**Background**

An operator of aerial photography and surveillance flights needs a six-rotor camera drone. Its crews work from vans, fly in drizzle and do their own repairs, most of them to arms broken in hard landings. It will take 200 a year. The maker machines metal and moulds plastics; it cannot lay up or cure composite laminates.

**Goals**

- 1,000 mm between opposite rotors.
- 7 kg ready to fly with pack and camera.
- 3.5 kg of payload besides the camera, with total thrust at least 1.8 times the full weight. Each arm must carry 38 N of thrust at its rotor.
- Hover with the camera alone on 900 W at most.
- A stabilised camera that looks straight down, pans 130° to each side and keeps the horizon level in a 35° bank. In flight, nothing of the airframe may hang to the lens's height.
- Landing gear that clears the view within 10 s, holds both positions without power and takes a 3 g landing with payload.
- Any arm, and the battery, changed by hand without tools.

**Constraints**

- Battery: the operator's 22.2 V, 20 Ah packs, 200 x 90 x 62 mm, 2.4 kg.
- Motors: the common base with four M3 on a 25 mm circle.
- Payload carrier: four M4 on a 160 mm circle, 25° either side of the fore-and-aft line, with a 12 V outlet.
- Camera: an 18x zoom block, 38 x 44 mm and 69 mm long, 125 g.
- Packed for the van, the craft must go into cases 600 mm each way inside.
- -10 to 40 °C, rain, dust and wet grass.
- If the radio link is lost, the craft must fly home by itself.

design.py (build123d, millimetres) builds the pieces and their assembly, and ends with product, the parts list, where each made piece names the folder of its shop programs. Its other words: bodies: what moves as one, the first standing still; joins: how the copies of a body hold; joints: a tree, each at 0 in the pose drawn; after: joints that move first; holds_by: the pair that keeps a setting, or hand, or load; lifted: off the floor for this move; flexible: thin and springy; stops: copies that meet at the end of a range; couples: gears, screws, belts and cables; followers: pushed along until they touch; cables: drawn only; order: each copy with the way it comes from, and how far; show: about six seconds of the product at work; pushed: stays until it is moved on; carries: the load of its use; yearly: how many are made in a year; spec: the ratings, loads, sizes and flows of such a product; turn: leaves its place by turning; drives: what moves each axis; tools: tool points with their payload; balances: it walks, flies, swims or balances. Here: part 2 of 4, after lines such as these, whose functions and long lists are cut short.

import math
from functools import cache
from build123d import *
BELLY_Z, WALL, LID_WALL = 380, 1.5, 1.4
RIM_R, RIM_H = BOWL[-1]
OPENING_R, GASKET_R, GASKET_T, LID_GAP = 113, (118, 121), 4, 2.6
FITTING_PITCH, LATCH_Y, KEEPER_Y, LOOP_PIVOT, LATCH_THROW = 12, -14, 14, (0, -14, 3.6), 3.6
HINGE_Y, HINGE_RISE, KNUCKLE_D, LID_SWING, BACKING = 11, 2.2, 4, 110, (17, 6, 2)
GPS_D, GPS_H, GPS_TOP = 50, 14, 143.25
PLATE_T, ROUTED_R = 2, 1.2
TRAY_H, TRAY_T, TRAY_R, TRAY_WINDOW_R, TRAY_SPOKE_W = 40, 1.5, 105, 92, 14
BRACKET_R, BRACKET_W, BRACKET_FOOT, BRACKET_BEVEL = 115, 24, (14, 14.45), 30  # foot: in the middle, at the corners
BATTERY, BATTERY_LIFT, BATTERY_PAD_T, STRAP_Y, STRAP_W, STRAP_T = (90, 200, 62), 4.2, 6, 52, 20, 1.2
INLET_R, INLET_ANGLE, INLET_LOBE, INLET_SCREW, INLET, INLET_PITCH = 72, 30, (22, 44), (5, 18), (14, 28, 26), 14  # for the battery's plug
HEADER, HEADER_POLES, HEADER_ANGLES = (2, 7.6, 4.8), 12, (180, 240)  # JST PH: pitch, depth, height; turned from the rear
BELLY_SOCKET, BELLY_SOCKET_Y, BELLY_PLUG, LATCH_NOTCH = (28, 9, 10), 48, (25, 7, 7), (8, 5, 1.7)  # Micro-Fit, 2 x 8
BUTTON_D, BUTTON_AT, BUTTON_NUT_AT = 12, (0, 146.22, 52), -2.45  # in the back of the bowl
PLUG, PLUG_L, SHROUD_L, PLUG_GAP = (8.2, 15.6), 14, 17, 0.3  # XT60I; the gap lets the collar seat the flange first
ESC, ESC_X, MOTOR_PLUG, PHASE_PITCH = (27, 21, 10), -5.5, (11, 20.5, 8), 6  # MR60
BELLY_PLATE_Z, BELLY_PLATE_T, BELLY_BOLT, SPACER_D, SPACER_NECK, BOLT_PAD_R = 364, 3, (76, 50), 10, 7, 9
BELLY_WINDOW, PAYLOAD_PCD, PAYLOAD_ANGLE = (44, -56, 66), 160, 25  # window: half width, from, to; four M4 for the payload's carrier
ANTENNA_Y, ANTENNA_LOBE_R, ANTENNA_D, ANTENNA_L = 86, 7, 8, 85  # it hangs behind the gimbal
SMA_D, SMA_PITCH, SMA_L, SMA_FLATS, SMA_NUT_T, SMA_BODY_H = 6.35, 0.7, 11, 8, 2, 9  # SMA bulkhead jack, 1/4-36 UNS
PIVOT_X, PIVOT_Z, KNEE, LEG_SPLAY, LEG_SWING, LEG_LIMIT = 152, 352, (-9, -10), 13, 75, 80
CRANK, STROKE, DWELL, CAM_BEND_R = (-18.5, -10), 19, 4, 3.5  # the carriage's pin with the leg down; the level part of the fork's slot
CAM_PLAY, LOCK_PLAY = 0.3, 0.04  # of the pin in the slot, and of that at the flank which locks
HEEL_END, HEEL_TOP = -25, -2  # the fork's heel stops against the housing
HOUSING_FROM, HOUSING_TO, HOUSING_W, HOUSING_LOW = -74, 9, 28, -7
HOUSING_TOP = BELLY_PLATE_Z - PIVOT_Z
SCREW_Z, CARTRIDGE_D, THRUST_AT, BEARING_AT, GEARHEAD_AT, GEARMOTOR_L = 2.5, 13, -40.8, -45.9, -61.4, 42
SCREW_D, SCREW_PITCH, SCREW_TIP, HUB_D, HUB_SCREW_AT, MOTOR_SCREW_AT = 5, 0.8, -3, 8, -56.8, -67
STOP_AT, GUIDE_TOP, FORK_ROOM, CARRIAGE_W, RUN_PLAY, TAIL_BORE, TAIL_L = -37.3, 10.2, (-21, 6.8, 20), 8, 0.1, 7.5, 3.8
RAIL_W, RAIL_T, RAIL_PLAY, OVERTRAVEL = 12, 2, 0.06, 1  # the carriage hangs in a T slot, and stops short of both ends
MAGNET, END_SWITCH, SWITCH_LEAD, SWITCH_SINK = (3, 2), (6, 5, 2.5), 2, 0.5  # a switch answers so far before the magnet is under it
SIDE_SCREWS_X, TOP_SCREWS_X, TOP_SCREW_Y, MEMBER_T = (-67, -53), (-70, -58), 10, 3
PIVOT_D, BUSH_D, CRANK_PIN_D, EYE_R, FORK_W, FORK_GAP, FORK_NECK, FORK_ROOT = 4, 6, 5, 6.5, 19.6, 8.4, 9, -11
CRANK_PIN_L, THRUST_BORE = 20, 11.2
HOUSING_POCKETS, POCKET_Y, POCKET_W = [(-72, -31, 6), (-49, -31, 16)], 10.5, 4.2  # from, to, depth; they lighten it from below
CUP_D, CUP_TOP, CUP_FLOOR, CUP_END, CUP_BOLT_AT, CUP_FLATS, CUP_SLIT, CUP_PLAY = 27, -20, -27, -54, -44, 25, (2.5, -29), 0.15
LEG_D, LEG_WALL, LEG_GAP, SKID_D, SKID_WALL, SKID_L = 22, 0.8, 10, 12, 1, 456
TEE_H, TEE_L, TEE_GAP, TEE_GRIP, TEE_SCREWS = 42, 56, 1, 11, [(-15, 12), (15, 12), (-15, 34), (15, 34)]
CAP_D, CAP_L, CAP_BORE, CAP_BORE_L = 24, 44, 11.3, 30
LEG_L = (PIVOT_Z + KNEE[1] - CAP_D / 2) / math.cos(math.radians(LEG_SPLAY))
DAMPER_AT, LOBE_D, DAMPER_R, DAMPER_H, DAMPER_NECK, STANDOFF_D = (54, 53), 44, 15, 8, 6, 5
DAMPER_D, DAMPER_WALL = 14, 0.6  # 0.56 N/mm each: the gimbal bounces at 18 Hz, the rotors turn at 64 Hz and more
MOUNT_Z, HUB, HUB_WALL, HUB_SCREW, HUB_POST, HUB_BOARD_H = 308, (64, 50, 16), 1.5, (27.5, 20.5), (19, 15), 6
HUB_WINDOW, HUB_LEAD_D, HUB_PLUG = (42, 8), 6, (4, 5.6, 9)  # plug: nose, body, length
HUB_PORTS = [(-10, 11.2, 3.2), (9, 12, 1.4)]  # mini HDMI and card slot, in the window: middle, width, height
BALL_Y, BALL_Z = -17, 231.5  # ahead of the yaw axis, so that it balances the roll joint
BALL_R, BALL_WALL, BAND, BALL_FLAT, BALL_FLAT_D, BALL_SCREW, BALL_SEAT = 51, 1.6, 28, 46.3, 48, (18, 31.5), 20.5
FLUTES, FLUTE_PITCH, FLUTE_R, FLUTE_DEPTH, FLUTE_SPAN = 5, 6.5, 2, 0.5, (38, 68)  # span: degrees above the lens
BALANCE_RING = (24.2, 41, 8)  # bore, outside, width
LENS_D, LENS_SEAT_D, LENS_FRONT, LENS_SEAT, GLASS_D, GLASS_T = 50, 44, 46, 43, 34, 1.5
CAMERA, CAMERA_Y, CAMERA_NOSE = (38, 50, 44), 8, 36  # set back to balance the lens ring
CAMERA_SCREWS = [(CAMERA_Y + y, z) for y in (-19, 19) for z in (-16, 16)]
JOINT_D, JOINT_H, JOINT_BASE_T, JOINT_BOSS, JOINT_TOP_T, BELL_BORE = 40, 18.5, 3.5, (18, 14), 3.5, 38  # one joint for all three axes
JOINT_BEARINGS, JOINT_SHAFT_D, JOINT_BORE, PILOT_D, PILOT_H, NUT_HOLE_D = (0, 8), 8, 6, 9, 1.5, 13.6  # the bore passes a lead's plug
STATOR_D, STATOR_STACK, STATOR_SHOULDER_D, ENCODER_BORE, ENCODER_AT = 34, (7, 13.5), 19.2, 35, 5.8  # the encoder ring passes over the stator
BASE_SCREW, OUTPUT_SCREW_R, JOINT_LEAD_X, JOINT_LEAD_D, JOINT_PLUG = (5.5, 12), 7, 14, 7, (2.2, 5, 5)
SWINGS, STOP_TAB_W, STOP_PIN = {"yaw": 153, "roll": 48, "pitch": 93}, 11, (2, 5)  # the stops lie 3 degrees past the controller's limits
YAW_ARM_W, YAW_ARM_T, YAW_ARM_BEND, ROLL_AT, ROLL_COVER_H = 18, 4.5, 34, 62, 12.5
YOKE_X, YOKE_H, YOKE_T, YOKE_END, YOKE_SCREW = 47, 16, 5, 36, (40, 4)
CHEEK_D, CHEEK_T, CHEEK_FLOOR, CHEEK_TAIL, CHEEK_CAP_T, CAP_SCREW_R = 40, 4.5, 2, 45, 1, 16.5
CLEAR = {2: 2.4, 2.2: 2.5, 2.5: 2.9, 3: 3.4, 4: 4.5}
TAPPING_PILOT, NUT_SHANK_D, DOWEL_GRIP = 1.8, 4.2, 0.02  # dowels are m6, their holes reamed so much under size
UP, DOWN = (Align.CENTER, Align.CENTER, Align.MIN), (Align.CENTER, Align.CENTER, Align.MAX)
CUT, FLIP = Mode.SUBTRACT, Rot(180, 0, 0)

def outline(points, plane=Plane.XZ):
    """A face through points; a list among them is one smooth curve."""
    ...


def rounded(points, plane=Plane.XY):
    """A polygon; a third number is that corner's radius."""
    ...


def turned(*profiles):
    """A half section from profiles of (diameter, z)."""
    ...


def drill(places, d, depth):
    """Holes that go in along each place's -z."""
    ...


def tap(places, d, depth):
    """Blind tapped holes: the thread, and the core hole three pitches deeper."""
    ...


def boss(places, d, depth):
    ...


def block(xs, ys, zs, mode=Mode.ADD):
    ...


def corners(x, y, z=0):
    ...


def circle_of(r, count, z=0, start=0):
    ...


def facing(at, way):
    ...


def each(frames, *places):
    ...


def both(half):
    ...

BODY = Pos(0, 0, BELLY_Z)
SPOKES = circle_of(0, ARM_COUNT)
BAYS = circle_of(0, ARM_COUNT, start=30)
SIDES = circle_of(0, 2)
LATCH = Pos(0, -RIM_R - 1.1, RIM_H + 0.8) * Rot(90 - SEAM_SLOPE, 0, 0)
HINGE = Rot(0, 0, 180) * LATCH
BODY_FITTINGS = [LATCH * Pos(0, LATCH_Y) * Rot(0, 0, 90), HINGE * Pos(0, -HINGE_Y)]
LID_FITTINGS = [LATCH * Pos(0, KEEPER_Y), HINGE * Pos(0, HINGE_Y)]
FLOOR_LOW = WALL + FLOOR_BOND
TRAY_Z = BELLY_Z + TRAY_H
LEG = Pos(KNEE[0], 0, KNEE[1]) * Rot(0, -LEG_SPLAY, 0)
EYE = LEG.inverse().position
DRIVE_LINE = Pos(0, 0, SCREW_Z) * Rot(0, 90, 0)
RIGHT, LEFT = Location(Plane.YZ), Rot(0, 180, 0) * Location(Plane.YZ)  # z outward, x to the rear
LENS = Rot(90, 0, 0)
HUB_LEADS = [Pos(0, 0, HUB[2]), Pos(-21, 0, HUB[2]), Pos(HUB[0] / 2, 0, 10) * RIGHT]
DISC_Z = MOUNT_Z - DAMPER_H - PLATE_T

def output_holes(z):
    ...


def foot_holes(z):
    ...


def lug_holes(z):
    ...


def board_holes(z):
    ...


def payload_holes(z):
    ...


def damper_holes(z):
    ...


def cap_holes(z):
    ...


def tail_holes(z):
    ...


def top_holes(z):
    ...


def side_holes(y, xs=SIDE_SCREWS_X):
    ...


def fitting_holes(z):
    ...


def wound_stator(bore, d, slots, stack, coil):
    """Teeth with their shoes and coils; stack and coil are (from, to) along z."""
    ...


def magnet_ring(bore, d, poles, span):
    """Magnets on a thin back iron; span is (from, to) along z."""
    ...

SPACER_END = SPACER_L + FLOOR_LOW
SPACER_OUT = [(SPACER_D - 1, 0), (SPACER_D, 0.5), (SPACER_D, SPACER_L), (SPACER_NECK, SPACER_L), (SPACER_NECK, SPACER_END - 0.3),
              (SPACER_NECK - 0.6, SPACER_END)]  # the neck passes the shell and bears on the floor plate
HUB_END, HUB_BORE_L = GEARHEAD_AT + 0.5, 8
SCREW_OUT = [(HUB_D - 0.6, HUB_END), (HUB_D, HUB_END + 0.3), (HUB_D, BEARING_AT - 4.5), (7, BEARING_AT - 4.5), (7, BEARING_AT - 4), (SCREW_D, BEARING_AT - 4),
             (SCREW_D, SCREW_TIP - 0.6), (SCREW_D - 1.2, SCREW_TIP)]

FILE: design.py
SLEEVE_D, SLEEVE_BORE, SLEEVE_L = CARTRIDGE_D - 0.1, 10.4, BEARING_AT - 4 - GEARHEAD_AT
SLEEVE_OUT = [(SLEEVE_D - 0.6, 0), (SLEEVE_D, 0.3), (SLEEVE_D, SLEEVE_L - 0.3), (SLEEVE_D - 0.6, SLEEVE_L)]
SLEEVE_HOLES = [facing((0, y, SIDE_SCREWS_X[1] - GEARHEAD_AT), (0, y, 0)) for y in both(SLEEVE_D / 2)]  # for the cartridge screws' tips
THRUST_L = THRUST_AT - 0.5 - BEARING_AT
THRUST_D = THRUST_BORE - 0.6
THRUST_OUT = [(7, 0), (7, 0.4), (THRUST_D, 0.4), (THRUST_D, THRUST_L - 0.3), (THRUST_D - 0.6, THRUST_L)]
TOMMY_HOLE, TOMMY_DEPTH = facing((THRUST_D / 2, 0, THRUST_L / 2), (1, 0, 0)), 1.3
LEG_TUBE_END = LEG_GAP - LEG_L
CARRIAGE_BACK, CARRIAGE_FRONT = STOP_AT + OVERTRAVEL, -PIVOT_D / 2 - OVERTRAVEL - STROKE
TAIL_END, TAIL_D, RAIL_LOW = CARRIAGE_BACK - TAIL_L, TAIL_BORE - RUN_PLAY, GUIDE_TOP - RAIL_T
CARRIAGE_TOP = GUIDE_TOP - RAIL_PLAY / 2
MAGNET_AT = Pos((CARRIAGE_BACK + CARRIAGE_FRONT) / 2, 0, CARRIAGE_TOP)
SWITCH_SEATS = [Pos(MAGNET_AT.position.X + x, 0, HOUSING_TOP - SWITCH_SINK) for x in (-SWITCH_LEAD, STROKE + SWITCH_LEAD)]
RELIEF = (STOP_AT, STOP_AT + 6.4, 7.3)  # lets the cutter square the carriage's stop: from, to, half width


@cache
def make_spacer():
    with BuildPart() as part:
        revolve(turned(SPACER_OUT, [(4, SPACER_END), (4, 0)]), Axis.Z)
    return part.part


def belly_outline():
    x, ear = BELLY_BOLT[0] + 9, PIVOT_X + SIDE_SCREWS_X[1] + 5
    w, front, rear = BELLY_WINDOW
    half = [(w, -80, 10), (x, -57, 8), (x, -34, 8), (ear, -18, 6), (ear, 18, 6), (x, 34, 8), (x, 57, 8), (w, 80, 10)]
    with BuildSketch() as sketch:
        add(rounded(half + [(-a, -b, r) for a, b, r in half]))
        with Locations((0, ANTENNA_Y - ANTENNA_LOBE_R)):
            SlotCenterToCenter(2 * ANTENNA_LOBE_R, 2 * ANTENNA_LOBE_R, rotation=90)
        fillet([v for v in sketch.vertices() if abs(abs(v.X) - ANTENNA_LOBE_R) < 0.01 and v.Y < ANTENNA_Y - 1], 4)
        with Locations((0, ANTENNA_Y)):
            Circle(SMA_D / 2 + 0.1, mode=CUT)
        with Locations((0, (front + rear) / 2)):  # fingers reach the belly plug through it
            RectangleRounded(2 * w, rear - front, 12, mode=CUT)
        with Locations(*corners(*BELLY_BOLT)):
            Circle(CLEAR[4] / 2, mode=CUT)
        with Locations(*corners(*DAMPER_AT), *each(each(SIDES, Pos(PIVOT_X, 0)), *top_holes(0))):
            Circle(CLEAR[3] / 2, mode=CUT)
    return sketch.face()


@cache
def make_belly_plate():
    with BuildPart() as part:
        extrude(belly_outline(), BELLY_PLATE_T)
        drill(payload_holes(BELLY_PLATE_T), 4, BELLY_PLATE_T)
    return part.part


@cache
def make_cross_member():  # y is the height above the pivots
    end, waist = PIVOT_X + SIDE_SCREWS_X[1] + 5, PIVOT_X + HOUSING_FROM
    half = [(waist - 14, 0, 10), (waist, HOUSING_LOW, 4), (end, HOUSING_LOW, 4), (end, HOUSING_TOP, 2)]
    with BuildPart() as part:
        extrude(rounded(half + [(-x, y, r) for x, y, r in half[::-1]]), MEMBER_T)
        drill([Pos(s * (PIVOT_X + x), SCREW_Z, MEMBER_T) for s in (-1, 1) for x in SIDE_SCREWS_X], CLEAR[3], MEMBER_T)
    return part.part


HOUSING_SIDE = [(HOUSING_FROM, HOUSING_LOW), (HOUSING_TO, HOUSING_LOW, 8), (HOUSING_TO, HOUSING_TOP, 10), (HOUSING_FROM, HOUSING_TOP)]


def switch_pocket():
    with BuildSketch() as sketch:
        RectangleRounded(END_SWITCH[0] + 0.2, END_SWITCH[1] + 0.2, 1.6)
    return sketch.face()


def fork_room(start, end):
    """Seen from below."""
    return rounded([(x, y, 3.1) for x, y in zip((start, end, end, start), [-FORK_ROOM[2] / 2] * 2 + [FORK_ROOM[2] / 2] * 2)], Plane.XY.offset(HOUSING_LOW))


def housing_pockets(start, end):
    with BuildSketch(Plane.XY.offset(HOUSING_LOW)) as sketch:
        with Locations(*[((start + end) / 2, y) for y in both(POCKET_Y)]):
            SlotOverall(end - start, POCKET_W)
    return sketch.sketch


HEEL_ROOM = HEEL_END - 3


@cache
def make_retract_housing():
    start, roof, _ = FORK_ROOM
    floor, out = Plane.XY.offset(HOUSING_LOW), HOUSING_TO + 5
    with BuildPart() as part:
        extrude(rounded(HOUSING_SIDE, Plane.XZ), HOUSING_W / 2, both=True)
        extrude(fork_room(start, out), roof - HOUSING_LOW, mode=CUT)
        extrude(fork_room(HEEL_ROOM, out), HEEL_TOP - HOUSING_LOW, mode=CUT)  # its floor is the leg's down stop
        for *span, depth in HOUSING_POCKETS:
            extrude(housing_pockets(*span), depth, mode=CUT)
        block((RELIEF[1] - 1, out), both((CARRIAGE_W + RUN_PLAY) / 2), (HOUSING_LOW, GUIDE_TOP), CUT)
        block((RELIEF[1] - 1, out), both(RAIL_W / 2), (RAIL_LOW, GUIDE_TOP), CUT)
        for seat in SWITCH_SEATS:
            extrude(seat * switch_pocket(), SWITCH_SINK, mode=CUT)
        with BuildSketch(floor):
            with Locations(((RELIEF[0] + RELIEF[1]) / 2, 0)):
                RectangleRounded(RELIEF[1] - RELIEF[0], 2 * RELIEF[2], 3.1)
        extrude(amount=GUIDE_TOP - HOUSING_LOW, mode=CUT)
        mouth = DRIVE_LINE * Pos(0, 0, HOUSING_FROM) * FLIP
        drill([mouth], CARTRIDGE_D, BEARING_AT - HOUSING_FROM)  # H7, for a 695 bearing; its outer ring sits on the shoulder
        drill([mouth], THRUST_BORE, THRUST_AT - HOUSING_FROM)
        drill([mouth], TAIL_BORE, STOP_AT - HOUSING_FROM + 1)
        with Locations(mouth):
            Cone(CARTRIDGE_D / 2, CARTRIDGE_D / 2 + 0.4, 0.4, align=DOWN, mode=CUT)
        drill([facing((0, HOUSING_W / 2, 0), (0, 1, 0))], PIVOT_D - DOWEL_GRIP, HOUSING_W)
        drill(side_holes(HOUSING_W / 2), 3, HOUSING_W / 2)
        tap(top_holes(HOUSING_TOP), 3, 6)
        drill([Pos(MOTOR_SCREW_AT, 0, HOUSING_LOW) * FLIP], 3, 6)
    return part.part


def carriage_side():
    (x, z), r = CRANK, CRANK_PIN_D
    return rounded([(TAIL_END, CARRIAGE_TOP), (TAIL_END, -3), (CARRIAGE_BACK + 3, -3, 4), (x - 3, z - r, 4), (x + r, z - r, 4), (x + r, z + r, 4), (CARRIAGE_FRONT, z + r, 3.2),
                    (CARRIAGE_FRONT, CARRIAGE_TOP)], Plane.XZ)


@cache
def make_carriage():  # the nut of the lead screw; with the leg down, its rails pass the pin's load to the housing, square to the screw
    with BuildPart() as part:
        extrude(carriage_side(), CARRIAGE_W / 2, both=True)
        block((CARRIAGE_BACK, CARRIAGE_FRONT), both(RAIL_W / 2 - RUN_PLAY), (RAIL_LOW + RAIL_PLAY / 2, CARRIAGE_TOP))
        drill([facing((CRANK[0], CARRIAGE_W / 2, CRANK[1]), (0, 1, 0))], CRANK_PIN_D - DOWEL_GRIP, CARRIAGE_W)
        block((TAIL_END, CARRIAGE_BACK), both(CARRIAGE_W), both(20), CUT)
        tail = turned([(0, TAIL_END), (TAIL_D - 0.6, TAIL_END), (TAIL_D, TAIL_END + 0.3), (TAIL_D, CARRIAGE_BACK), (0, CARRIAGE_BACK)])
        add(DRIVE_LINE * revolve(tail, Axis.Z, mode=Mode.PRIVATE))
        drill([DRIVE_LINE * Pos(0, 0, CARRIAGE_FRONT)], SCREW_D, CARRIAGE_FRONT - TAIL_END)
        drill([MAGNET_AT], MAGNET[0] + 0.1, MAGNET[1] + 0.1)
    return part.part


@cache
def make_lead_screw():
    with BuildPart() as part:
        revolve(turned(SCREW_OUT, [(0, SCREW_TIP), (0, HUB_END)]), Axis.Z)
        drill([Pos(0, 0, HUB_END) * FLIP], 3, HUB_BORE_L)
        drill([facing((HUB_D / 2, 0, HUB_SCREW_AT), (1, 0, 0))], 2.5, HUB_D / 2)
    return part.part


@cache
def make_thrust_nut():  # clamps the bearing's inner ring
    with BuildPart() as part:
        revolve(turned(THRUST_OUT, [(SCREW_D, THRUST_L), (SCREW_D, 0)]), Axis.Z)
        drill([TOMMY_HOLE], 2, TOMMY_DEPTH)
    return part.part


@cache
def make_motor_sleeve():
    with BuildPart() as part:
        revolve(turned(SLEEVE_OUT, [(SLEEVE_BORE, SLEEVE_L), (SLEEVE_BORE, 0)]), Axis.Z)
        drill(SLEEVE_HOLES, 3.1, 2)
    return part.part


@cache
def make_gear_motor():
    with BuildPart() as part:
        revolve(turned([(0, -GEARMOTOR_L), (11, -GEARMOTOR_L), (12.6, 1 - GEARMOTOR_L), (12.6, -18), (CARTRIDGE_D - 0.04, -18), (CARTRIDGE_D - 0.04, 0), (3.05, 0), (3.05, -6), (0, -6)]), Axis.Z)
    return part.part


@cache
def make_gear_motor_shaft():
    with BuildPart() as part:
        revolve(turned([(0, -6), (2.98, -6), (2.98, 7.5), (0, 7.5)]), Axis.Z)
        block((1, 2), both(2), (1, 8), CUT)
    return part.part


def on_fork(x, z, swing=0):
    """Where a point of the housing lies on the fork, with the leg raised so far."""
    at = (LEG.inverse() * Rot(0, swing, 0) * Pos(x, 0, z)).position
    return at.X, at.Z


def cam_slot():
    """The carriage's pin swings the leg in the steep part, and locks it down in the part that then lies along the screw."""
    x, z = CRANK
    level = z + LOCK_PLAY - CAM_PLAY / 2
    lock, bend, up = (Vector(*at) for at in (on_fork(x - OVERTRAVEL - 0.2, level), on_fork(x + DWELL, level), on_fork(x + STROKE, z, LEG_SWING)))
    with BuildSketch(Plane.XZ) as sketch:
        with BuildLine():
            FilletPolyline(lock, bend, up + (up - bend).normalized() * 0.4, radius=CAM_BEND_R)
            offset(amount=(CRANK_PIN_D + CAM_PLAY) / 2)
        make_face()
    return sketch.sketch.face()


def fork_side():
    neck, r = FORK_NECK / 2, CUP_D / 2
    heel = [on_fork(*at) for at in ((-2, 6), (-12, 3.2), (-17, HEEL_TOP), (HEEL_END, HEEL_TOP), (HEEL_END, CRANK[1] - 5.5))]
    cup = [(r, CUP_END), (r, CUP_TOP - 6), (r - 2.5, CUP_TOP), (neck, CUP_TOP)]
    with BuildSketch(Plane.XZ) as side:
        Polygon(*cup, (neck, -4.5), (EYE.X + 4, EYE.Z - 4.5), *heel, (-neck, -8), *[(-x, z) for x, z in cup[::-1]], align=None)
        with Locations((EYE.X, EYE.Z)):
            Circle(EYE_R)
        fillet(side.vertices().sort_by_distance((*heel[3], 0))[0], 0.8)
        fillet([v for v in side.vertices() if v.Y > CUP_TOP + 1 and math.dist((v.X, v.Y), heel[3]) > 1 or abs(v.X) == neck], 4.2)
    return side.sketch.face()


@cache
def make_leg_fork():  # fork and cup are one piece; the cup is slit, so that the cross bolt pinches the tube as well as pinning it
    mouth = Pos(0, 0, CUP_END) * FLIP
    with BuildPart() as part:
        extrude(fork_side(), CUP_FLATS / 2, both=True)
        revolve(turned([(CUP_D - 0.2, CUP_END), (2 * CUP_D, CUP_END), (2 * CUP_D, CUP_TOP), (CUP_D - 0.2, CUP_TOP)]), Axis.Z, mode=CUT)
        for y in both(1):
            block(both(30), (y * FORK_W / 2, y * CUP_D), (CUP_TOP, 30), CUT)
        block(both(30), both(FORK_GAP / 2), (FORK_ROOT, 30), CUT)
        drill([facing((EYE.X, FORK_W / 2, EYE.Z), (0, 1, 0))], BUSH_D, FORK_W)
        extrude(cam_slot(), FORK_W, both=True, mode=CUT)
        drill([mouth], LEG_D + CUP_PLAY, CUP_FLOOR - CUP_END)
        with Locations(mouth):
            Cone((LEG_D + CUP_PLAY) / 2, (LEG_D + CUP_PLAY) / 2 + 0.3, 0.3, align=DOWN, mode=CUT)
        drill([facing((0, CUP_D, CUP_BOLT_AT), (0, 1, 0))], 3.1, 2 * CUP_D)
        extrude(cup_slit(), CUP_D, both=True, mode=CUT)
    return part.part


def cup_slit():
    width, top = CUP_SLIT
    with BuildSketch(Plane.YZ) as sketch:
        with Locations((0, (top + CUP_END - 3) / 2)):
            SlotOverall(top - CUP_END + 3, width, rotation=90)
    return sketch.sketch.face()


@cache
def make_leg_tube():
    with BuildPart() as part:
        boss([Pos(0, 0, CUP_FLOOR)], LEG_D, CUP_FLOOR - LEG_TUBE_END)
        drill([Pos()], LEG_D - 2 * LEG_WALL, LEG_L)
        drill([facing((0, CUP_D, CUP_BOLT_AT), (0, 1, 0))], 3.1, 2 * CUP_D)
    return part.part


@cache
def make_tee():  # slit from the top down to the skid, so that four screws pinch both tubes
    across = [facing((TEE_GRIP / 2, y, z), (1, 0, 0)) for y, z in TEE_SCREWS]
    with BuildPart() as part:
        revolve(turned([(0, -5), (SKID_D + 3, -5), (LEG_D + 4, LEG_GAP), (LEG_D + 4, TEE_H - 2), (LEG_D + 2, TEE_H), (0, TEE_H)]).rotate(Axis.Z, 90), Axis.Z)
        Cylinder(SKID_D / 2 + 2.5, TEE_L, rotation=(90, 0, 90))
        extrude(rounded([(-TEE_L / 2 + 2, 0), (TEE_L / 2 - 2, 0), (19.5, 16, 8), (19.5, TEE_H - 3, 4), (-19.5, TEE_H - 3, 4), (-19.5, 16, 8)], Plane.YZ), 3.5, both=True)
        boss(across, 7, TEE_GRIP)
        Cylinder(SKID_D / 2, 2 * TEE_L, rotation=(90, 0, 90), mode=CUT)
        with Locations((0, 0, LEG_GAP)):
            Cylinder(LEG_D / 2, TEE_H, align=UP, rotation=(0, 0, 90), mode=CUT)
        block(both(TEE_GAP / 2), both(TEE_L), (0, TEE_H), CUT)
        drill(across, CLEAR[2.5], TEE_GRIP)
        drill(each(across, Pos(0, 0, 10), Pos(0, 0, -TEE_GRIP)), 6.2, 10)
    return part.part


@cache
def make_skid_cap():  # z = 0 at the skid's end
    tip, mouth, r = CAP_L - CAP_BORE_L, -CAP_BORE_L, CAP_D / 2
    with BuildPart() as part:
        with BuildSketch(Plane.XZ):
            with BuildLine():
                nose = RadiusArc((0, tip), (r, tip - r), r)
                flank = TangentArc(nose @ 1, (SKID_D / 2 + 2.5, mouth), tangent=(0, -1))
                Polyline(flank @ 1, (SKID_D / 2 + 0.4, mouth), (CAP_BORE / 2, mouth + 1.5), (CAP_BORE / 2, 0), (0, 0), (0, tip))
            make_face()
        revolve(axis=Axis.Z)
    return part.part


# ================================================================ gimbal
STANDOFF_L = BELLY_PLATE_Z - DISC_Z - PLATE_T
STANDOFF_OUT = [(STANDOFF_D - 0.4, 0), (STANDOFF_D, 0.2), (STANDOFF_D, STANDOFF_L - 0.2), (STANDOFF_D - 0.4, STANDOFF_L)]
BELL_FLOOR, BEARING_TOP = JOINT_H - JOINT_TOP_T, JOINT_BEARINGS[1] + 5
BASE_D, SKIRT, TAB_END, BEARING_D = BELL_BORE - 0.6, JOINT_BASE_T + 0.5, 0.4, 16
BASE_OUT = [(BASE_D - 0.6, 0), (BASE_D, 0.3), (BASE_D, JOINT_BASE_T - 0.3), (BASE_D - 0.6, JOINT_BASE_T), (20.6, JOINT_BASE_T), (20.6, SKIRT),
            (STATOR_SHOULDER_D, SKIRT), (STATOR_SHOULDER_D, STATOR_STACK[0]), (JOINT_BOSS[0], STATOR_STACK[0]), (JOINT_BOSS[0], JOINT_BOSS[1] - 0.3), (JOINT_BOSS[0] - 0.6, JOINT_BOSS[1])]
BASE_IN = [(14, JOINT_BOSS[1]), (14, BEARING_TOP), (BEARING_D, BEARING_TOP), (BEARING_D, 0.3), (BEARING_D + 0.6, 0)]  # H7, for two 688 bearings
BELL_OUT = [(JOINT_D, TAB_END), (JOINT_D, JOINT_H - 0.6), (JOINT_D - 1.2, JOINT_H)]
BELL_IN = [(JOINT_SHAFT_D, JOINT_H), (JOINT_SHAFT_D, BELL_FLOOR), (BELL_BORE, BELL_FLOOR), (BELL_BORE, TAB_END)]
STOP_LEAD = math.degrees(math.asin(STOP_TAB_W / BELL_BORE) + math.asin(STOP_PIN[0] / BELL_BORE))  # from the tab's middle to a pin that it touches
SHAFT_END, SHAFT_TOP, SHAFT_PITCH, NUT_T = -3.5, JOINT_H + PILOT_H, 0.5, 3
SHAFT_OUT = [(JOINT_SHAFT_D - 0.7, SHAFT_END), (JOINT_SHAFT_D, SHAFT_END + 0.35), (JOINT_SHAFT_D, BELL_FLOOR - 0.3), (JOINT_SHAFT_D + 0.03, BELL_FLOOR), (JOINT_SHAFT_D + 0.03, JOINT_H),
             (PILOT_D, JOINT_H), (PILOT_D, SHAFT_TOP - 0.3), (PILOT_D - 0.6, SHAFT_TOP)]  # the head keeps the bell on, and pilots the next link
SHAFT_IN = [(JOINT_BORE + 0.6, SHAFT_TOP), (JOINT_BORE, SHAFT_TOP - 0.3), (JOINT_BORE, SHAFT_END + 0.3), (JOINT_BORE + 0.6, SHAFT_END)]
NUT_OUT = [(12, -NUT_T), (12.6, 0.3 - NUT_T), (12.6, -0.5), (10.4, -0.5), (10.4, 0)]
NUT_PIN_R, SHIM, SHAFT_SPACER = 5.1, (14, BEARING_D - 0.1, JOINT_BEARINGS[1] - 5), (JOINT_SHAFT_D + 0.1, 10.4, BELL_FLOOR - BEARING_TOP)
IDLER_BEARING_AT, IDLER_FLANGE_D = BELL_FLOOR - 5.5, 2 * OUTPUT_SCREW_R + 4
IDLER_OUT = [(7.4, IDLER_BEARING_AT - 0.5), (8, IDLER_BEARING_AT - 0.2), (8, IDLER_BEARING_AT + 5), (10.4, IDLER_BEARING_AT + 5), (10.4, BELL_FLOOR), (IDLER_FLANGE_D, BELL_FLOOR),
             (IDLER_FLANGE_D, JOINT_H), (PILOT_D, JOINT_H), (PILOT_D, SHAFT_TOP - 0.3), (PILOT_D - 0.6, SHAFT_TOP)]
IDLER_IN = [*SHAFT_IN[:2], (JOINT_BORE, IDLER_OUT[0][1] + 0.3), (JOINT_BORE + 0.6, IDLER_OUT[0][1])]
PILOT_HOLE_D, IDLER_SEAT = PILOT_D + 0.1, (BEARING_D + 0.04, YOKE_X - JOINT_H + IDLER_BEARING_AT)
LENS_BACK = LENS_SEAT - 5
LENS_OUT = [(LENS_SEAT_D - 1, LENS_BACK), (LENS_SEAT_D - 0.2, LENS_BACK + 0.4), (LENS_SEAT_D - 0.2, LENS_SEAT), (LENS_D, LENS_SEAT), (LENS_D, LENS_FRONT - 0.8), (LENS_D - 1.6, LENS_FRONT)]
LENS_IN = [(42, LENS_FRONT), (GLASS_D - 3, LENS_BACK + 3), (GLASS_D - 3, LENS_BACK + 2), (GLASS_D + 0.2, LENS_BACK + 2), (GLASS_D + 0.2, LENS_BACK)]


@cache
def make_standoff():
    with BuildPart() as part:
        revolve(turned(STANDOFF_OUT, [(0, STANDOFF_L), (0, 0)]), Axis.Z)
        tap([Pos(0, 0, STANDOFF_L), FLIP], 3, 7)
    return part.part


@cache
def make_damper_plate():
    with BuildPart() as part:
        with BuildSketch() as plan:
            RectangleRounded(HUB[0] + 4, HUB[1] + 4, 4)
            with Locations(*corners(*DAMPER_AT)):
                Circle(LOBE_D / 2)
            for x in both(DAMPER_AT[0]):
                with Locations(Rot(0, 0, math.degrees(math.atan2(DAMPER_AT[1], x)))):
                    Rectangle(2 * math.hypot(*DAMPER_AT), 22)
            fillet([v for v in plan.vertices() if math.hypot(v.X, v.Y) < math.hypot(*DAMPER_AT)], 5)
        extrude(amount=PLATE_T)
        drill(corners(*DAMPER_AT, PLATE_T), 10, PLATE_T)
        drill(each(corners(*DAMPER_AT), *damper_holes(PLATE_T)), DAMPER_NECK, PLATE_T)
        drill([Pos(0, 0, PLATE_T)], NUT_HOLE_D, PLATE_T)
        drill(corners(*BASE_SCREW, PLATE_T) + corners(*HUB_POST, PLATE_T), CLEAR[2], PLATE_T)
        drill(corners(*HUB_SCREW, PLATE_T), CLEAR[2.5], PLATE_T)
        drill([Pos(JOINT_LEAD_X, 0, PLATE_T)], JOINT_LEAD_D, PLATE_T)
    return part.part


@cache
def make_damper_disc():
    with BuildPart() as part:
        Cylinder(LOBE_D / 2, PLATE_T, align=UP)
        drill([Pos(0, 0, PLATE_T)], CLEAR[3], PLATE_T)
        drill(damper_holes(PLATE_T) + circle_of(DAMPER_R, 4, PLATE_T), DAMPER_NECK, PLATE_T)
    return part.part


@cache
def make_damper():
    h, neck = DAMPER_H / 2, DAMPER_NECK / 2
    flange = [(4.5, h), (neck, h), (neck, h + PLATE_T), (4.5, h + PLATE_T), (3.8, h + PLATE_T + 1.2), (1.5, h + PLATE_T + 1.2)]
    with BuildPart() as part:
        inside = [(1.5, h - 0.4), [(3.8, h - 0.4), (DAMPER_D / 2 - DAMPER_WALL, 0), (3.8, 0.4 - h)], (1.5, 0.4 - h)]
        revolve(outline([(r, -z) for r, z in flange[:0:-1]] + [[(4.5, -h), (DAMPER_D / 2, 0), (4.5, h)]] + flange[1:] + inside), Axis.Z)
    return part.part


def hub_pocket():
    x, y = HUB[0] / 2 - HUB_WALL, HUB[1] / 2 - HUB_WALL
    a, b = HUB_SCREW[0] - 3, HUB_SCREW[1] - 3
    quarter = [(x, b, 2.6), (a, b, 2), (a, y, 2.6)]
    half = quarter + [(-u, v, r) for u, v, r in quarter[::-1]]
    return rounded(half + [(-u, -v, r) for u, v, r in half])


@cache
def make_hub_case():
    with BuildPart() as part:
        with BuildSketch():
            RectangleRounded(*HUB[:2], 4)
        extrude(amount=HUB[2])
        extrude(hub_pocket(), HUB[2] - HUB_WALL, mode=CUT)
        with BuildSketch(Plane.XZ):
            with Locations((0, HUB[2] / 2)):
                RectangleRounded(*HUB_WINDOW, 2.6)
        extrude(amount=HUB[1], mode=CUT)
        tap(each(corners(*HUB_SCREW), FLIP), 2.5, 6)
        drill(HUB_LEADS, HUB_LEAD_D, 3)
    return part.part

@cache
def make_hub_board():
    with BuildPart() as part:
        block(both(23), both(20), (HUB_BOARD_H, HUB_BOARD_H + 1.6))
        block(both(20), (-23, -14), (HUB_BOARD_H - 1.5, HUB_BOARD_H + 5.5))
        for x, width, high in HUB_PORTS:
            block((x - width / 2, x + width / 2), (-23, -17), (HUB[2] / 2 - high / 2, HUB[2] / 2 + high / 2), CUT)
        sockets = each(HUB_LEADS, Pos(0, 0, -HUB_WALL - 0.5))
        boss(sockets, 7, 7.5)
        drill(sockets, HUB_PLUG[0], 4)
        block((-14, 2), (5, 17), (HUB_BOARD_H, HUB_BOARD_H + 3))
        boss(corners(*HUB_POST, HUB_BOARD_H), 4, HUB_BOARD_H)
        drill(each(corners(*HUB_POST), FLIP), 2, 4)
    return part.part


def stop_holes(axis):
    """Radial holes in the base's rim, on both sides of the bell's tab."""
    return [Rot(0, 0, 90 + a) * Pos(BASE_D / 2, 0, JOINT_BASE_T / 2) * Rot(0, 90, 0) for a in both(SWINGS[axis] + STOP_LEAD)]


STOP_HOLES, STOP_PIN_DEPTH = [place for axis in SWINGS for place in stop_holes(axis)], STOP_PIN[1] - (JOINT_D - BASE_D) / 2


@cache
def make_joint_base():  # has the holes for all three axes' stops; each joint gets pins in its own pair
    with BuildPart() as part:
        revolve(turned(BASE_OUT, BASE_IN), Axis.Z)
        drill(corners(*BASE_SCREW, JOINT_BASE_T), 2, JOINT_BASE_T)
        drill([Pos(JOINT_LEAD_X, 0, JOINT_BASE_T)], JOINT_LEAD_D, JOINT_BASE_T)
        drill(STOP_HOLES, STOP_PIN[0] - DOWEL_GRIP, STOP_PIN_DEPTH)
    return part.part


def stop_tab():
    with BuildSketch() as sketch:
        with Locations((0, BELL_BORE / 2)):
            Rectangle(STOP_TAB_W, 6)
    return sketch.face()


@cache
def make_joint_bell():  # a tab of its skirt runs between the base's two stop pins
    with BuildPart() as skirt:
        Cylinder(JOINT_D, SKIRT, align=UP)
        extrude(stop_tab(), SKIRT, mode=CUT)
    with BuildPart() as part:
        revolve(turned(BELL_OUT, BELL_IN), Axis.Z)
        add(skirt.part, mode=CUT)
        drill(output_holes(JOINT_H), 2, JOINT_TOP_T)
    return part.part


@cache
def make_joint_shaft():
    with BuildPart() as part:
        revolve(turned(SHAFT_OUT, SHAFT_IN), Axis.Z)
    return part.part


@cache
def make_preload_nut():
    with BuildPart() as part:
        revolve(turned(NUT_OUT, [(JOINT_SHAFT_D, 0), (JOINT_SHAFT_D, -NUT_T)]), Axis.Z)
        drill(each(circle_of(NUT_PIN_R, 2, -NUT_T), FLIP), 1, 1.5)  # for a pin spanner
    return part.part


@cache
def make_bearing_spacer():  # between the outer rings, so that the nut preloads the pair
    with BuildPart() as part:
        revolve(turned([(SHIM[0], 0), (SHIM[1], 0), (SHIM[1], SHIM[2]), (SHIM[0], SHIM[2])]), Axis.Z)
    return part.part


@cache
def make_shaft_spacer():  # between the bell and the upper bearing's inner ring
    bore, d, width = SHAFT_SPACER
    with BuildPart() as part:
        revolve(turned([(bore, 0), (d, 0), (d, width), (bore, width)]), Axis.Z)
    return part.part


@cache
def make_idler_pin():
    with BuildPart() as part:
        revolve(turned(IDLER_OUT, IDLER_IN), Axis.Z)
        drill(output_holes(JOINT_H), 2, JOINT_TOP_T)
    return part.part


@cache
def make_joint_stator():
    return wound_stator(JOINT_BOSS[0] + 0.04, STATOR_D, 12, STATOR_STACK, (6, 14.5))


@cache
def make_joint_magnets():
    return magnet_ring(STATOR_D + 0.6, BELL_BORE - 0.04, 14, (6.8, BELL_FLOOR))


@cache
def make_driver_board():  # its socket looks out through the base
    (w, l, h), d = JOINT_PLUG, BELL_BORE - 0.8
    with BuildPart() as part:
        revolve(turned([(STATOR_SHOULDER_D + 0.1, SKIRT), (d, SKIRT), (d, SKIRT + 0.8), (STATOR_SHOULDER_D + 0.1, SKIRT + 0.8)]), Axis.Z)
        with Locations((0, ENCODER_BORE / 2 - 0.1, SKIRT + 0.8)):  # the encoder's sensor, under its ring
            Box(2, 2, 0.6, align=UP)
        with Locations(*circle_of(13.5, 4, SKIRT + 0.8, 45)):
            Box(5, 5, 0.8, align=UP)
        with Locations((JOINT_LEAD_X, 0, SKIRT)):
            Box(w + 0.8, l + 0.8, h - 1, align=DOWN)
        with Locations((JOINT_LEAD_X, 0, SKIRT - 0.5)):
            Box(w - 0.04, l - 0.04, h, align=DOWN, mode=CUT)
    return part.part


YAW_ARM_TOP, YAW_ARM_BACK = MOUNT_Z - JOINT_H - BALL_Z, ROLL_AT + JOINT_H
YAW_ARM_SLOT = (7, 22, 48)  # the loom passes to the back: width, from, to


@cache
def make_yaw_arm():  # 0 at the ball's centre
    top, back, t = YAW_ARM_TOP, YAW_ARM_BACK, YAW_ARM_T
    nose = -BALL_Y - 10
    side = [(nose, top, 1.5), (nose, top - t, 1.5), (back, top - t, YAW_ARM_BEND), (back, -16), (back + t, -16, 2), (back + t, top, YAW_ARM_BEND + t)]
    under, behind = Pos(0, -BALL_Y, top - t) * FLIP, Pos(0, back + t, 0) * Rot(-90, 0, 0)
    with BuildPart() as part:
        extrude(rounded(side, Plane.YZ), YAW_ARM_W / 2, both=True)
        drill([under], PILOT_HOLE_D, t)
        drill(each([under], *output_holes(0)) + each([behind], *corners(*BASE_SCREW)), CLEAR[2], t)
        drill([behind], NUT_HOLE_D, t)
        with BuildSketch(Plane.XZ):
            with Locations((0, sum(YAW_ARM_SLOT[1:]) / 2)):
                SlotOverall(YAW_ARM_SLOT[2] - YAW_ARM_SLOT[1], YAW_ARM_SLOT[0], rotation=90)
        extrude(amount=-2 * back, mode=CUT)
    return part.part


@cache
def make_roll_cover():  # z runs back from the roll joint's base
    seat = YAW_ARM_T + 2.5
    with BuildPart() as part:
        revolve(turned([(JOINT_D - 3, 0.2), (JOINT_D, 0.2), (JOINT_D, ROLL_COVER_H - 1.5), (JOINT_D - 3, ROLL_COVER_H), (0, ROLL_COVER_H), (0, ROLL_COVER_H - 1.4), (JOINT_D - 3, ROLL_COVER_H - 1.4)]), Axis.Z)
        boss(corners(*BASE_SCREW, ROLL_COVER_H - 0.5), 6.6, ROLL_COVER_H - 0.5 - YAW_ARM_T)
        block(both(YAW_ARM_W / 2 + 0.3), (-16.3, JOINT_D), (0, YAW_ARM_T), CUT)
        block(both(3), (15.5, JOINT_D), (0, ROLL_COVER_H - 2.5), CUT)
        drill(corners(*BASE_SCREW, ROLL_COVER_H), 4.4, ROLL_COVER_H - seat)
        drill(corners(*BASE_SCREW, seat), CLEAR[2], seat)
    return part.part


@cache
def make_yoke():
    x, y, t = YOKE_X, ROLL_AT, YOKE_T
    half = [(x - t, YOKE_END), (x, YOKE_END), (x, 46, 4), (30, y, 8)], [(27.5, y - t, 6), (x - t, 43.5, 4.2)]
    side = half[0] + [(-p[0], *p[1:]) for p in half[0][::-1] + half[1][::-1]] + half[1]
    behind = Pos(0, y, 0) * Rot(-90, 0, 0)
    with BuildPart() as part:
        extrude(rounded(side), YOKE_H / 2, both=True)
        drill([behind], PILOT_HOLE_D, t)
        drill(each([behind], *output_holes(0)), CLEAR[2], t)
        drill(each((RIGHT, LEFT), *tail_holes(x)), 2.5, t)
    return part.part


def cheek_outline():
    with BuildSketch() as sketch:
        Circle(CHEEK_D / 2)
        with Locations((CHEEK_TAIL, 0)):
            RectangleRounded(CHEEK_TAIL, YOKE_H, 2, align=(Align.MAX, Align.CENTER))
        fillet([v for v in sketch.vertices() if 5 < v.X < CHEEK_D / 2], 5)
    return sketch.face()


def cheek_pocket():
    with BuildSketch() as sketch:
        Circle(13)
        with Locations((15, 0)):
            SlotCenterToCenter(29, 6)
        fillet([v for v in sketch.vertices() if 10 < v.X < 14], 2)
    return sketch.face()


CHEEK_SLOT = (25.5, 14, 6)  # the loom passes to the inside: centre, length, width


@cache
def make_cheek():
    with BuildPart() as part:
        extrude(cheek_outline(), CHEEK_T)
        extrude(Pos(0, 0, CHEEK_FLOOR) * cheek_pocket(), CHEEK_T, mode=CUT)
        with BuildSketch():
            with Locations((CHEEK_SLOT[0], 0)):
                SlotOverall(*CHEEK_SLOT[1:])
        extrude(amount=CHEEK_T, mode=CUT)
        drill([Pos(0, 0, CHEEK_T)], PILOT_HOLE_D, CHEEK_T)
        drill(output_holes(CHEEK_T), CLEAR[2], CHEEK_T)
        drill(cap_holes(CHEEK_T), 2, CHEEK_T)
        drill(tail_holes(CHEEK_T), CLEAR[2.5], CHEEK_T)
    return part.part


@cache
def make_cheek_cap():
    with BuildPart() as part:
        extrude(cheek_outline(), CHEEK_CAP_T)
        drill(cap_holes(CHEEK_CAP_T), CLEAR[2], CHEEK_CAP_T)
        drill(tail_holes(CHEEK_CAP_T), CLEAR[2.5], CHEEK_CAP_T)
    return part.part


def ball_zone(start, end, shoulder=None):
    """Half section of the ball's wall between two heights; with a shoulder's radius, a cone runs from the sphere out to it."""
    spot = lambda r, z: (math.sqrt(r * r - z * z), 0, z)
    touch = BALL_R * math.sin(math.atan2(end, shoulder) - math.acos(BALL_R / math.hypot(end, shoulder))) if shoulder else end
    outer, inner = (Edge.make_three_point_arc(*(spot(r, z) for z in (start, (start + top) / 2, top))) for r, top in ((BALL_R, touch), (BALL_R - BALL_WALL, end)))
    rim = [outer @ 1, *[(shoulder, 0, end)] * bool(shoulder), inner @ 1]
    return Face(Wire([outer, inner, Edge.make_line(outer @ 0, inner @ 0), *map(Edge.make_line, rim, rim[1:])]))


@cache
def make_ball_band():  # z along the pitch axis, the lens toward -x
    front = Rot(0, -90, 0)
    with BuildPart() as ball:
        Sphere(BALL_R - BALL_WALL / 2)
    with BuildPart() as posts:
        boss(corners(*BALL_SCREW, BALL_SEAT), 6, BALL_SEAT + CAMERA[0] / 2)
        for place in corners(*BALL_SCREW):
            with Locations(place * Rot(0, 0, math.degrees(math.atan2(place.position.Y, place.position.X)))):
                block((0, 16), both(BALL_WALL / 2), (-CAMERA[0] / 2, BALL_SEAT))
        add(ball.part, mode=Mode.INTERSECT)
    with BuildPart() as part:
        revolve(ball_zone(-BAND, BAND), Axis.Z)
        with BuildSketch(Plane.XZ.rotated((0, 0, 180 - FLUTE_SPAN[1]))):
            for k in range(FLUTES):
                z = (k - FLUTES // 2) * FLUTE_PITCH
                with Locations((math.sqrt((BALL_R + FLUTE_R - FLUTE_DEPTH) ** 2 - z * z), z)):
                    Circle(FLUTE_R)
        revolve(axis=Axis.Z, revolution_arc=FLUTE_SPAN[1] - FLUTE_SPAN[0], mode=CUT)
        add(posts.part)
        boss([front * Pos(0, 0, LENS_SEAT)], LENS_D - 1, 4)
        drill([front * Pos(0, 0, BALL_R)], LENS_D + 0.4, BALL_R - LENS_SEAT)
        drill([front * Pos(0, 0, BALL_R)], LENS_SEAT_D, 14)
        drill(corners(*BALL_SCREW, BALL_SEAT) + each(corners(*BALL_SCREW, -CAMERA[0] / 2), FLIP), TAPPING_PILOT, 9)
    return part.part


@cache
def ball_side():
    """What both side shells share: wall, lip and four screw wells."""
    with BuildPart() as ball:
        Sphere(BALL_R - BALL_WALL / 2)
    with BuildPart() as wells:
        boss(corners(*BALL_SCREW, BALL_R), 7, BALL_R - BALL_SEAT)
        add(ball.part, mode=Mode.INTERSECT)
    with BuildPart() as part:
        revolve(ball_zone(BAND + 0.2, BALL_FLAT, BALL_FLAT_D / 2), Axis.Z)
        revolve(turned([(78, BAND - 2), (80.2, BAND - 2), (80.8, BAND - 1.5), (80.8, BAND + 2), (78, BAND + 3.5)]), Axis.Z)
        add(wells.part)
        drill(corners(*BALL_SCREW, BALL_R), 4.8, BALL_R - BALL_SEAT - 2)
        drill(corners(*BALL_SCREW, BALL_R), CLEAR[2.2], BALL_R)
    return part.part


@cache
def make_motor_shell():
    floor, well = YOKE_X - JOINT_H, JOINT_D + 1.2
    with BuildPart() as part:
        add(ball_side())
        revolve(turned([(NUT_HOLE_D, floor - 2), (well + 2.8, floor - 2), (well + 2.8, BALL_FLAT), (NUT_HOLE_D, BALL_FLAT)]), Axis.Z)
        drill([Pos(0, 0, BALL_R)], well, BALL_R - floor)
        drill(corners(*BASE_SCREW, floor), CLEAR[2], 2)
        drill([Pos(JOINT_LEAD_X, 0, floor)], JOINT_LEAD_D, 2)
    return part.part


@cache
def make_idler_shell():
    (d, seat), hub, mouth = IDLER_SEAT, BALANCE_RING[0] - 0.2, IDLER_FLANGE_D + 1.5
    with BuildPart() as part:
        add(ball_side())
        revolve(turned([(13, seat - 1.5), (hub, seat - 1.5), (hub, BALL_FLAT - BALL_WALL), (43, BALL_FLAT - BALL_WALL), (40, BALL_FLAT), (mouth, BALL_FLAT), (mouth, seat + 5),
                        (d, seat + 4.5), (d, seat), (13, seat)]), Axis.Z)  # seat of a 688 bearing, bonded
    return part.part


@cache
def make_balance_ring():  # weighs against the pitch motor about the roll axis
    bore, d, width = BALANCE_RING
    with BuildPart() as part:
        revolve(turned([(bore, 0), (d, 0), (d, width), (bore, width)]), Axis.Z)
    return part.part


@cache
def make_lens_ring():
    with BuildPart() as part:
        revolve(turned(LENS_OUT, LENS_IN), Axis.Z)
    return part.part


BRACKET_T = BALL_SEAT - CAMERA[0] / 2


@cache
def make_camera_bracket():
    x, y = BALL_SCREW
    half = [(CAMERA_Y + 23, 21, 3), (x + 3.5, y - 5, 3), (x + 3.5, y + 3.5, 3.4), (x - 3.5, y + 3.5, 3.4), (x - 6, 21, 3),
            (6 - x, 21, 3), (3.5 - x, y + 3.5, 3.4), (-x - 3.5, y + 3.5, 3.4)]
    with BuildPart() as part:
        extrude(rounded(half + [(u, -v, r) for u, v, r in half[::-1]]), BRACKET_T)
        drill(corners(x, y, BRACKET_T), CLEAR[2.2], BRACKET_T)
        drill([Pos(u, v, BRACKET_T) for u, v in CAMERA_SCREWS], CLEAR[2], BRACKET_T)
    return part.part


@cache
def make_camera():
    with BuildPart() as part:
        with Locations((0, CAMERA_Y, 0)):
            Box(*CAMERA)
        chamfer(part.edges().filter_by(Axis.Y), 2)
        boss([LENS * Pos(0, 0, CAMERA_NOSE)], 30, CAMERA_NOSE)
        drill([LENS * Pos(0, 0, CAMERA_NOSE)], 26, 1.5)
        drill([LEFT * Pos(y, z, CAMERA[0] / 2) for y, z in CAMERA_SCREWS], 2, 4.5)
    return part.part


# ================================================================ bought parts, to their outside sizes
@cache
def make_ring(bore, d, high):
    with BuildPart() as part:
        revolve(turned([(bore, 0), (d, 0), (d, high), (bore, high)]), Axis.Z)
    return part.part


@cache
def make_case(size, corner=3):
    """A cased unit, standing on z = 0."""
    with BuildPart() as part:
        with BuildSketch():
            RectangleRounded(*size[:2], corner)
        extrude(amount=size[2])
        chamfer(part.edges().group_by(Axis.Z)[-1], corner / 3)
    return part.part


def make_header():
    """A side-entry header with its plug in it."""
    return make_case((HEADER[0] * (HEADER_POLES + 1), *HEADER[1:]), 0.6)


@cache
def make_module(size):
    """A bare board with its chips, standing on z = 0."""
    with BuildPart() as part:
        Box(*size[:2], size[2] / 2, align=UP)
        with Locations((0, 0, size[2] / 2)), GridLocations(size[0] / 3, size[1] / 2, 3, 2):
            Box(size[0] / 4, size[1] / 3, size[2] / 2, align=UP)
    return part.part


HEADS = {"ISO4762": {2: (3.8, 2, 1.5), 2.5: (4.5, 2.5, 2), 3: (5.5, 3, 2.5), 4: (7, 4, 3)},
         "ISO7380": {2.5: (4.7, 1.4, 1.5), 3: (5.7, 1.65, 2)}, "ISO7045": {2: (4, 1.6, 1.2)}, "TAPPING": {2.2: (4.2, 1.8, 1.2)}}  # across, high, key


@cache
def make_screw(name):
    kind, size = name.split()
    d, length = map(float, size.lstrip("M").split("x"))
    across, high, key = HEADS[kind][d]
    head = [(across, 0.9 * high), (0.9 * across, high)] if kind == "ISO4762" else [(across, 0.2 * high), (0.82 * across, 0.65 * high), (0.48 * across, high)]
    with BuildPart() as part:
        revolve(turned([(0, -length), (0.76 * d, -length), (d, 0.12 * d - length), (d, 0), (across, 0), *head, (0, high)]), Axis.Z)
        with BuildSketch(Plane.XY.offset(high)):
            RegularPolygon(key / 2, 6, major_radius=False)
        extrude(amount=-0.55 * high, mode=CUT)
    return part.part


@cache
def make_pin(d, length):
    with BuildPart() as part:
        Cylinder(d / 2, length, align=UP)
        chamfer(part.edges().filter_by(GeomType.CIRCLE), d / 10)
    return part.part


@cache
def make_nut(d, flats, hex_high, high):
    with BuildPart() as part:
        with BuildSketch():
            RegularPolygon(flats / 2, 6, major_radius=False)
        extrude(amount=hex_high)
        Cylinder(0.46 * flats, high, align=UP)
        drill([Pos(0, 0, high)], d, high)
    return part.part


@cache
def make_wing_nut():
    with BuildPart() as part:
        Cone(4, 3.2, 5.2, align=UP)
        for side in SIDES:
            extrude(side * rounded([(2.6, 1.5), (7.5, 4.5), (10, 9.2, 1.5), (6.8, 10.4, 1.5), (2.6, 5.2)], Plane.XZ), 0.8, both=True)
        drill([Pos(0, 0, 5.2)], 4, 5.2)
    return part.part


@cache
def make_o_ring(bore, cord):
    with BuildPart() as part:
        Torus((bore + cord) / 2, cord / 2)
    return part.part


@cache
def make_post(length, stud):
    with BuildPart() as part:
        with BuildSketch():
            RegularPolygon(2.75, 6, major_radius=False)
        extrude(amount=length)
        boss([Pos()], 3, stud)
        drill([Pos(0, 0, length)], 3, 7)
    return part.part


PLUG_NOSE, CONTACT_GRIP = (PLUG[0] - 1.8, PLUG[1] - 1.8, 7), 0.02


@cache
def make_shroud(size, nose):
    """The hollow half of a connector: its mouth at z = 0, its body below."""
    with BuildPart() as part:
        Box(*size, align=DOWN)
        Box(*nose, align=DOWN, mode=CUT)
    return part.part


@cache
def make_plug(size, nose, play=0.1):
    """The other half: its nose below z = 0, its body above."""
    with BuildPart() as part:
        Box(*size, align=UP)
        Box(nose[0] - play, nose[1] - play, nose[2] - 0.3, align=DOWN)
    return part.part


INLET_NOSE, INLET_PLUG_L = (INLET[0] - 3, INLET[1] - 3, 14), 24
BELLY_NOSE, MOTOR_NOSE, LATCH_BARB = (*BELLY_PLUG[:2], 7), (6, 18.5, 7), 0.5
ESC_END = Pos(ESC_X + ESC[0] / 2, 0, ESC[2] / 2) * Rot(0, 90, 0)


@cache
def make_belly_socket():
    side = BELLY_SOCKET[1] / 2
    with BuildPart() as part:
        add(make_shroud(BELLY_SOCKET, BELLY_NOSE))
        extrude(outline([(side, 0), (side + LATCH_BARB, -0.9), (side + LATCH_BARB, -1.2), (side, -1.2)], Plane.YZ), 2, both=True)
    return part.part


@cache
def make_belly_plug():  # a thumb latch hooks over the socket's barb
    root, top, inner = BELLY_PLUG[1] / 2, BELLY_PLUG[2], BELLY_SOCKET[1] / 2 + 0.05
    arm = inner + LATCH_BARB
    latch = [(root, top), (arm + 1, top), (arm + 1, -2.3), (arm, -2.3), (inner, -1.5), (inner, -1.22), (arm, -1.22), (arm, top - 1.2), (root, top - 1.2)]
    with BuildPart() as part:
        add(make_plug(BELLY_PLUG, BELLY_NOSE))
        extrude(outline(latch, Plane.YZ), 2, both=True)
    return part.part


@cache
def make_speed_controller():
    with BuildPart() as part:
        with Locations((ESC_X, 0)):
            add(make_case(ESC, 1.2))
        with Locations(ESC_END):
            Box(*MOTOR_NOSE, align=DOWN, mode=CUT)
    return part.part


@cache
def make_hub_plug():
    nose, d, length = HUB_PLUG
    with BuildPart() as part:
        revolve(turned([(0, -3.7), (nose - 0.04, -3.7), (nose - 0.04, 0), (d, 0), (d, length - 3), (nose, length), (0, length)]), Axis.Z)
    return part.part


COAX_H, COAX_OUT, SMA_GRIP = 5.5, 10, SMA_L - BELLY_PLATE_T - SMA_NUT_T - 1


@cache
def make_antenna_socket():  # angled, with the coax crimped in
    with BuildPart() as part:
        with BuildSketch():
            RegularPolygon(SMA_FLATS / 2 + 0.5, 6, major_radius=False)
        extrude(amount=2)
        Box(6, 6, SMA_BODY_H, align=UP)
        boss([facing((COAX_OUT, 0, COAX_H), (1, 0, 0))], 3.2, COAX_OUT)
        boss([Pos()], SMA_D, SMA_L)
    return part.part


@cache
def make_video_antenna():  # z runs down from its coupling nut; the dipole is in the lowest third
    with BuildPart() as part:
        revolve(turned([(SMA_D, 0), (ANTENNA_D + 0.4, 0), (ANTENNA_D + 1, 0.3), (ANTENNA_D + 1, 9), (ANTENNA_D, 10), (ANTENNA_D - 2, ANTENNA_L - 1), (ANTENNA_D - 4, ANTENNA_L),
                        (0, ANTENNA_L), (0, SMA_GRIP), (SMA_D, SMA_GRIP)]), Axis.Z)
    return part.part


@cache
def make_button():
    with BuildPart() as part:
        revolve(turned([(0, -16), (10, -16), (10, -11), (BUTTON_D, -11), (BUTTON_D, 0), (14, 0), (14, 0.6), (12, 1.4), (8, 1.4), (8, 2), (0, 2)]), Axis.Z)
    return part.part


@cache
def make_strap():
    w, low, top = BATTERY[0] / 2, -TRAY_T - BATTERY_LIFT, BATTERY[2]
    with BuildPart() as part:
        for grow, mode in ((STRAP_T, Mode.ADD), (0, CUT)):
            extrude(rounded([(-w - grow, low - grow, 0.1 + grow), (w + grow, low - grow, 0.1 + grow), (w + grow, top + grow, 2 + grow), (-w - grow, top + grow, 2 + grow)], Plane.XZ),
                    STRAP_W / 2, both=True, mode=mode)
    return part.part


@cache
def make_latch():
    _, y, z = LOOP_PIVOT
    with BuildPart() as part:
        block(both(5.5), (-24, -2.5), (0, 1))
        extrude(rounded([(-3.5, 1), (-3.5, 4.5, 1), (-13, 5.6, 8), (-28, 3.4), (-28, 2.4), (-23, 1)], Plane.YZ), 4, both=True)
        for d, top, depth in ((4.6, 7, 6), (CLEAR[2], 1, 1)):
            drill(each([Pos(0, LATCH_Y) * Rot(0, 0, 90)], *fitting_holes(top)), d, depth)
        with BuildSketch(Plane.YZ):  # the lever's throw
            with Locations((y + LATCH_THROW / 2, z)):
                SlotCenterToCenter(LATCH_THROW, 1.65)
        extrude(amount=6, both=True, mode=CUT)
    return part.part


@cache
def make_latch_loop():
    _, y, z = LOOP_PIVOT
    with BuildPart() as part:
        path = rounded([(-6.5, y, 1.5), (6.5, y, 1.5), (6.5, 9.5, 1.5), (-6.5, 9.5, 1.5)], Plane.XY.offset(z)).outer_wire()
        sweep(Face(Wire.make_circle(0.8, Plane(path @ 0, z_dir=path % 0))), path)
    return part.part


@cache
def make_keeper():
    with BuildPart() as part:
        extrude(rounded([(-3.5, 5, 1), (3.5, 5, 1), (9, 14, 3), (7, 17.5, 2), (-7, 17.5, 2), (-9, 14, 3)]), 1)
        hook = [(6.5, 1), (8.7, 1), (8.7, 4.45), (9.9, 4.45), (10.5, 4.9), (9.5, 5.9), (6.5, 5.9)]  # its lip covers the loop's wire, and leads it in
        extrude(outline(hook, Plane.YZ), 3, both=True)
        drill(each([Pos(0, KEEPER_Y)], *fitting_holes(1)), CLEAR[2], 1)
    return part.part


@cache
def make_hinge_leaf(side):
    """side -1: the leaf on the body, with the pin and the stop; side 1: the leaf on the lid."""
    axis, swing = facing((15, 0, HINGE_RISE), (1, 0, 0)), math.radians(LID_SWING)
    stop = [(t * math.cos(swing) + math.sin(swing), HINGE_RISE + t * math.sin(swing) - math.cos(swing)) for t in (3.5, 6)]
    with BuildPart() as part:
        block(both(15), (side * 2.6, side * 15), (0, 1))
        if side < 0:
            boss([axis * Pos(0, 0, -10)], KNUCKLE_D, 10)
            boss([axis], 2, 30)
            extrude(outline([(-7, 0.5), (-1, 0.5), (-1, 3.5), *stop], Plane.YZ), 5, both=True)
        else:
            boss([axis, axis * Pos(0, 0, -20.05)], KNUCKLE_D, 9.95)
            for x in both(10.05):
                block((x - 4.95, x + 4.95), (0.5, 3), (0, 1))
            drill([axis], 2.05, 30)
        drill(each([Pos(0, side * HINGE_Y)], *fitting_holes(1)), CLEAR[2], 1)
    return part.part


@cache
def make_set_screw(d):
    with BuildPart() as part:
        revolve(turned([(0, -3), (0.76 * d, -3), (d, 0.12 * d - 3), (d, 0), (0, 0)]), Axis.Z)
        with BuildSketch():
            RegularPolygon(d / 4, 6, major_radius=False)
        extrude(amount=-1.2, mode=CUT)
    return part.part


@cache
def make_puck():  # its antenna looks up through the rounded top
    with BuildPart() as part:
        Cylinder(GPS_D / 2, GPS_H, align=UP)
        fillet(part.edges().sort_by(Axis.Z)[-1], 2)
    return part.part


@cache
def make_window():
    with BuildPart() as part:
        Cylinder(GLASS_D / 2, GLASS_T, align=UP)
    return part.part


# ================================================================ where each copy stands
AT = {
    # body
    "Body shell": [BODY],
    "Floor plate": [BODY * Pos(0, 0, FLOOR_LOW)],
    "Board nut": board_holes(BELLY_Z + FLOOR_LOW),
    "Arm root": each(SPOKES, BODY),
    "Root screw": each(SPOKES, *each(foot_holes(BELLY_Z + FLOOR_LOW), FLIP)),
    "Wall bracket": each(BAYS, BODY * Pos(BRACKET_R, 0) * RIGHT),
    "Tray": [Pos(0, 0, TRAY_Z)],
    "Tray screw": each(SPOKES, *lug_holes(TRAY_Z + TRAY_T)),
    "Socket seal": [BODY * Pos(0, 0, WALL)],
    # lid
    "Lid": [BODY],
    "Lid gasket": [BODY * Pos(0, 0, RIM_H)],
    "Hinge leaf": [BODY * HINGE],
    "Hinge flap": [BODY * HINGE],
    "Latch": [BODY * LATCH],
    "Latch loop": [BODY * LATCH],
    "Keeper": [BODY * LATCH],
    "Backing plate": each(each([BODY], *BODY_FITTINGS), Pos(0, 0, -WALL - BACKING[2])) + each(each([BODY], *LID_FITTINGS), Pos(0, 0, -LID_WALL - BACKING[2])),
    "Fitting screw": each(each([BODY], *BODY_FITTINGS, *LID_FITTINGS), *fitting_holes(1)),
    "Lid ring": [BODY * Pos(0, 0, RIM_H + LID_GAP)],
    "Antenna pad": [BODY * Pos(0, 0, GPS_TOP)],
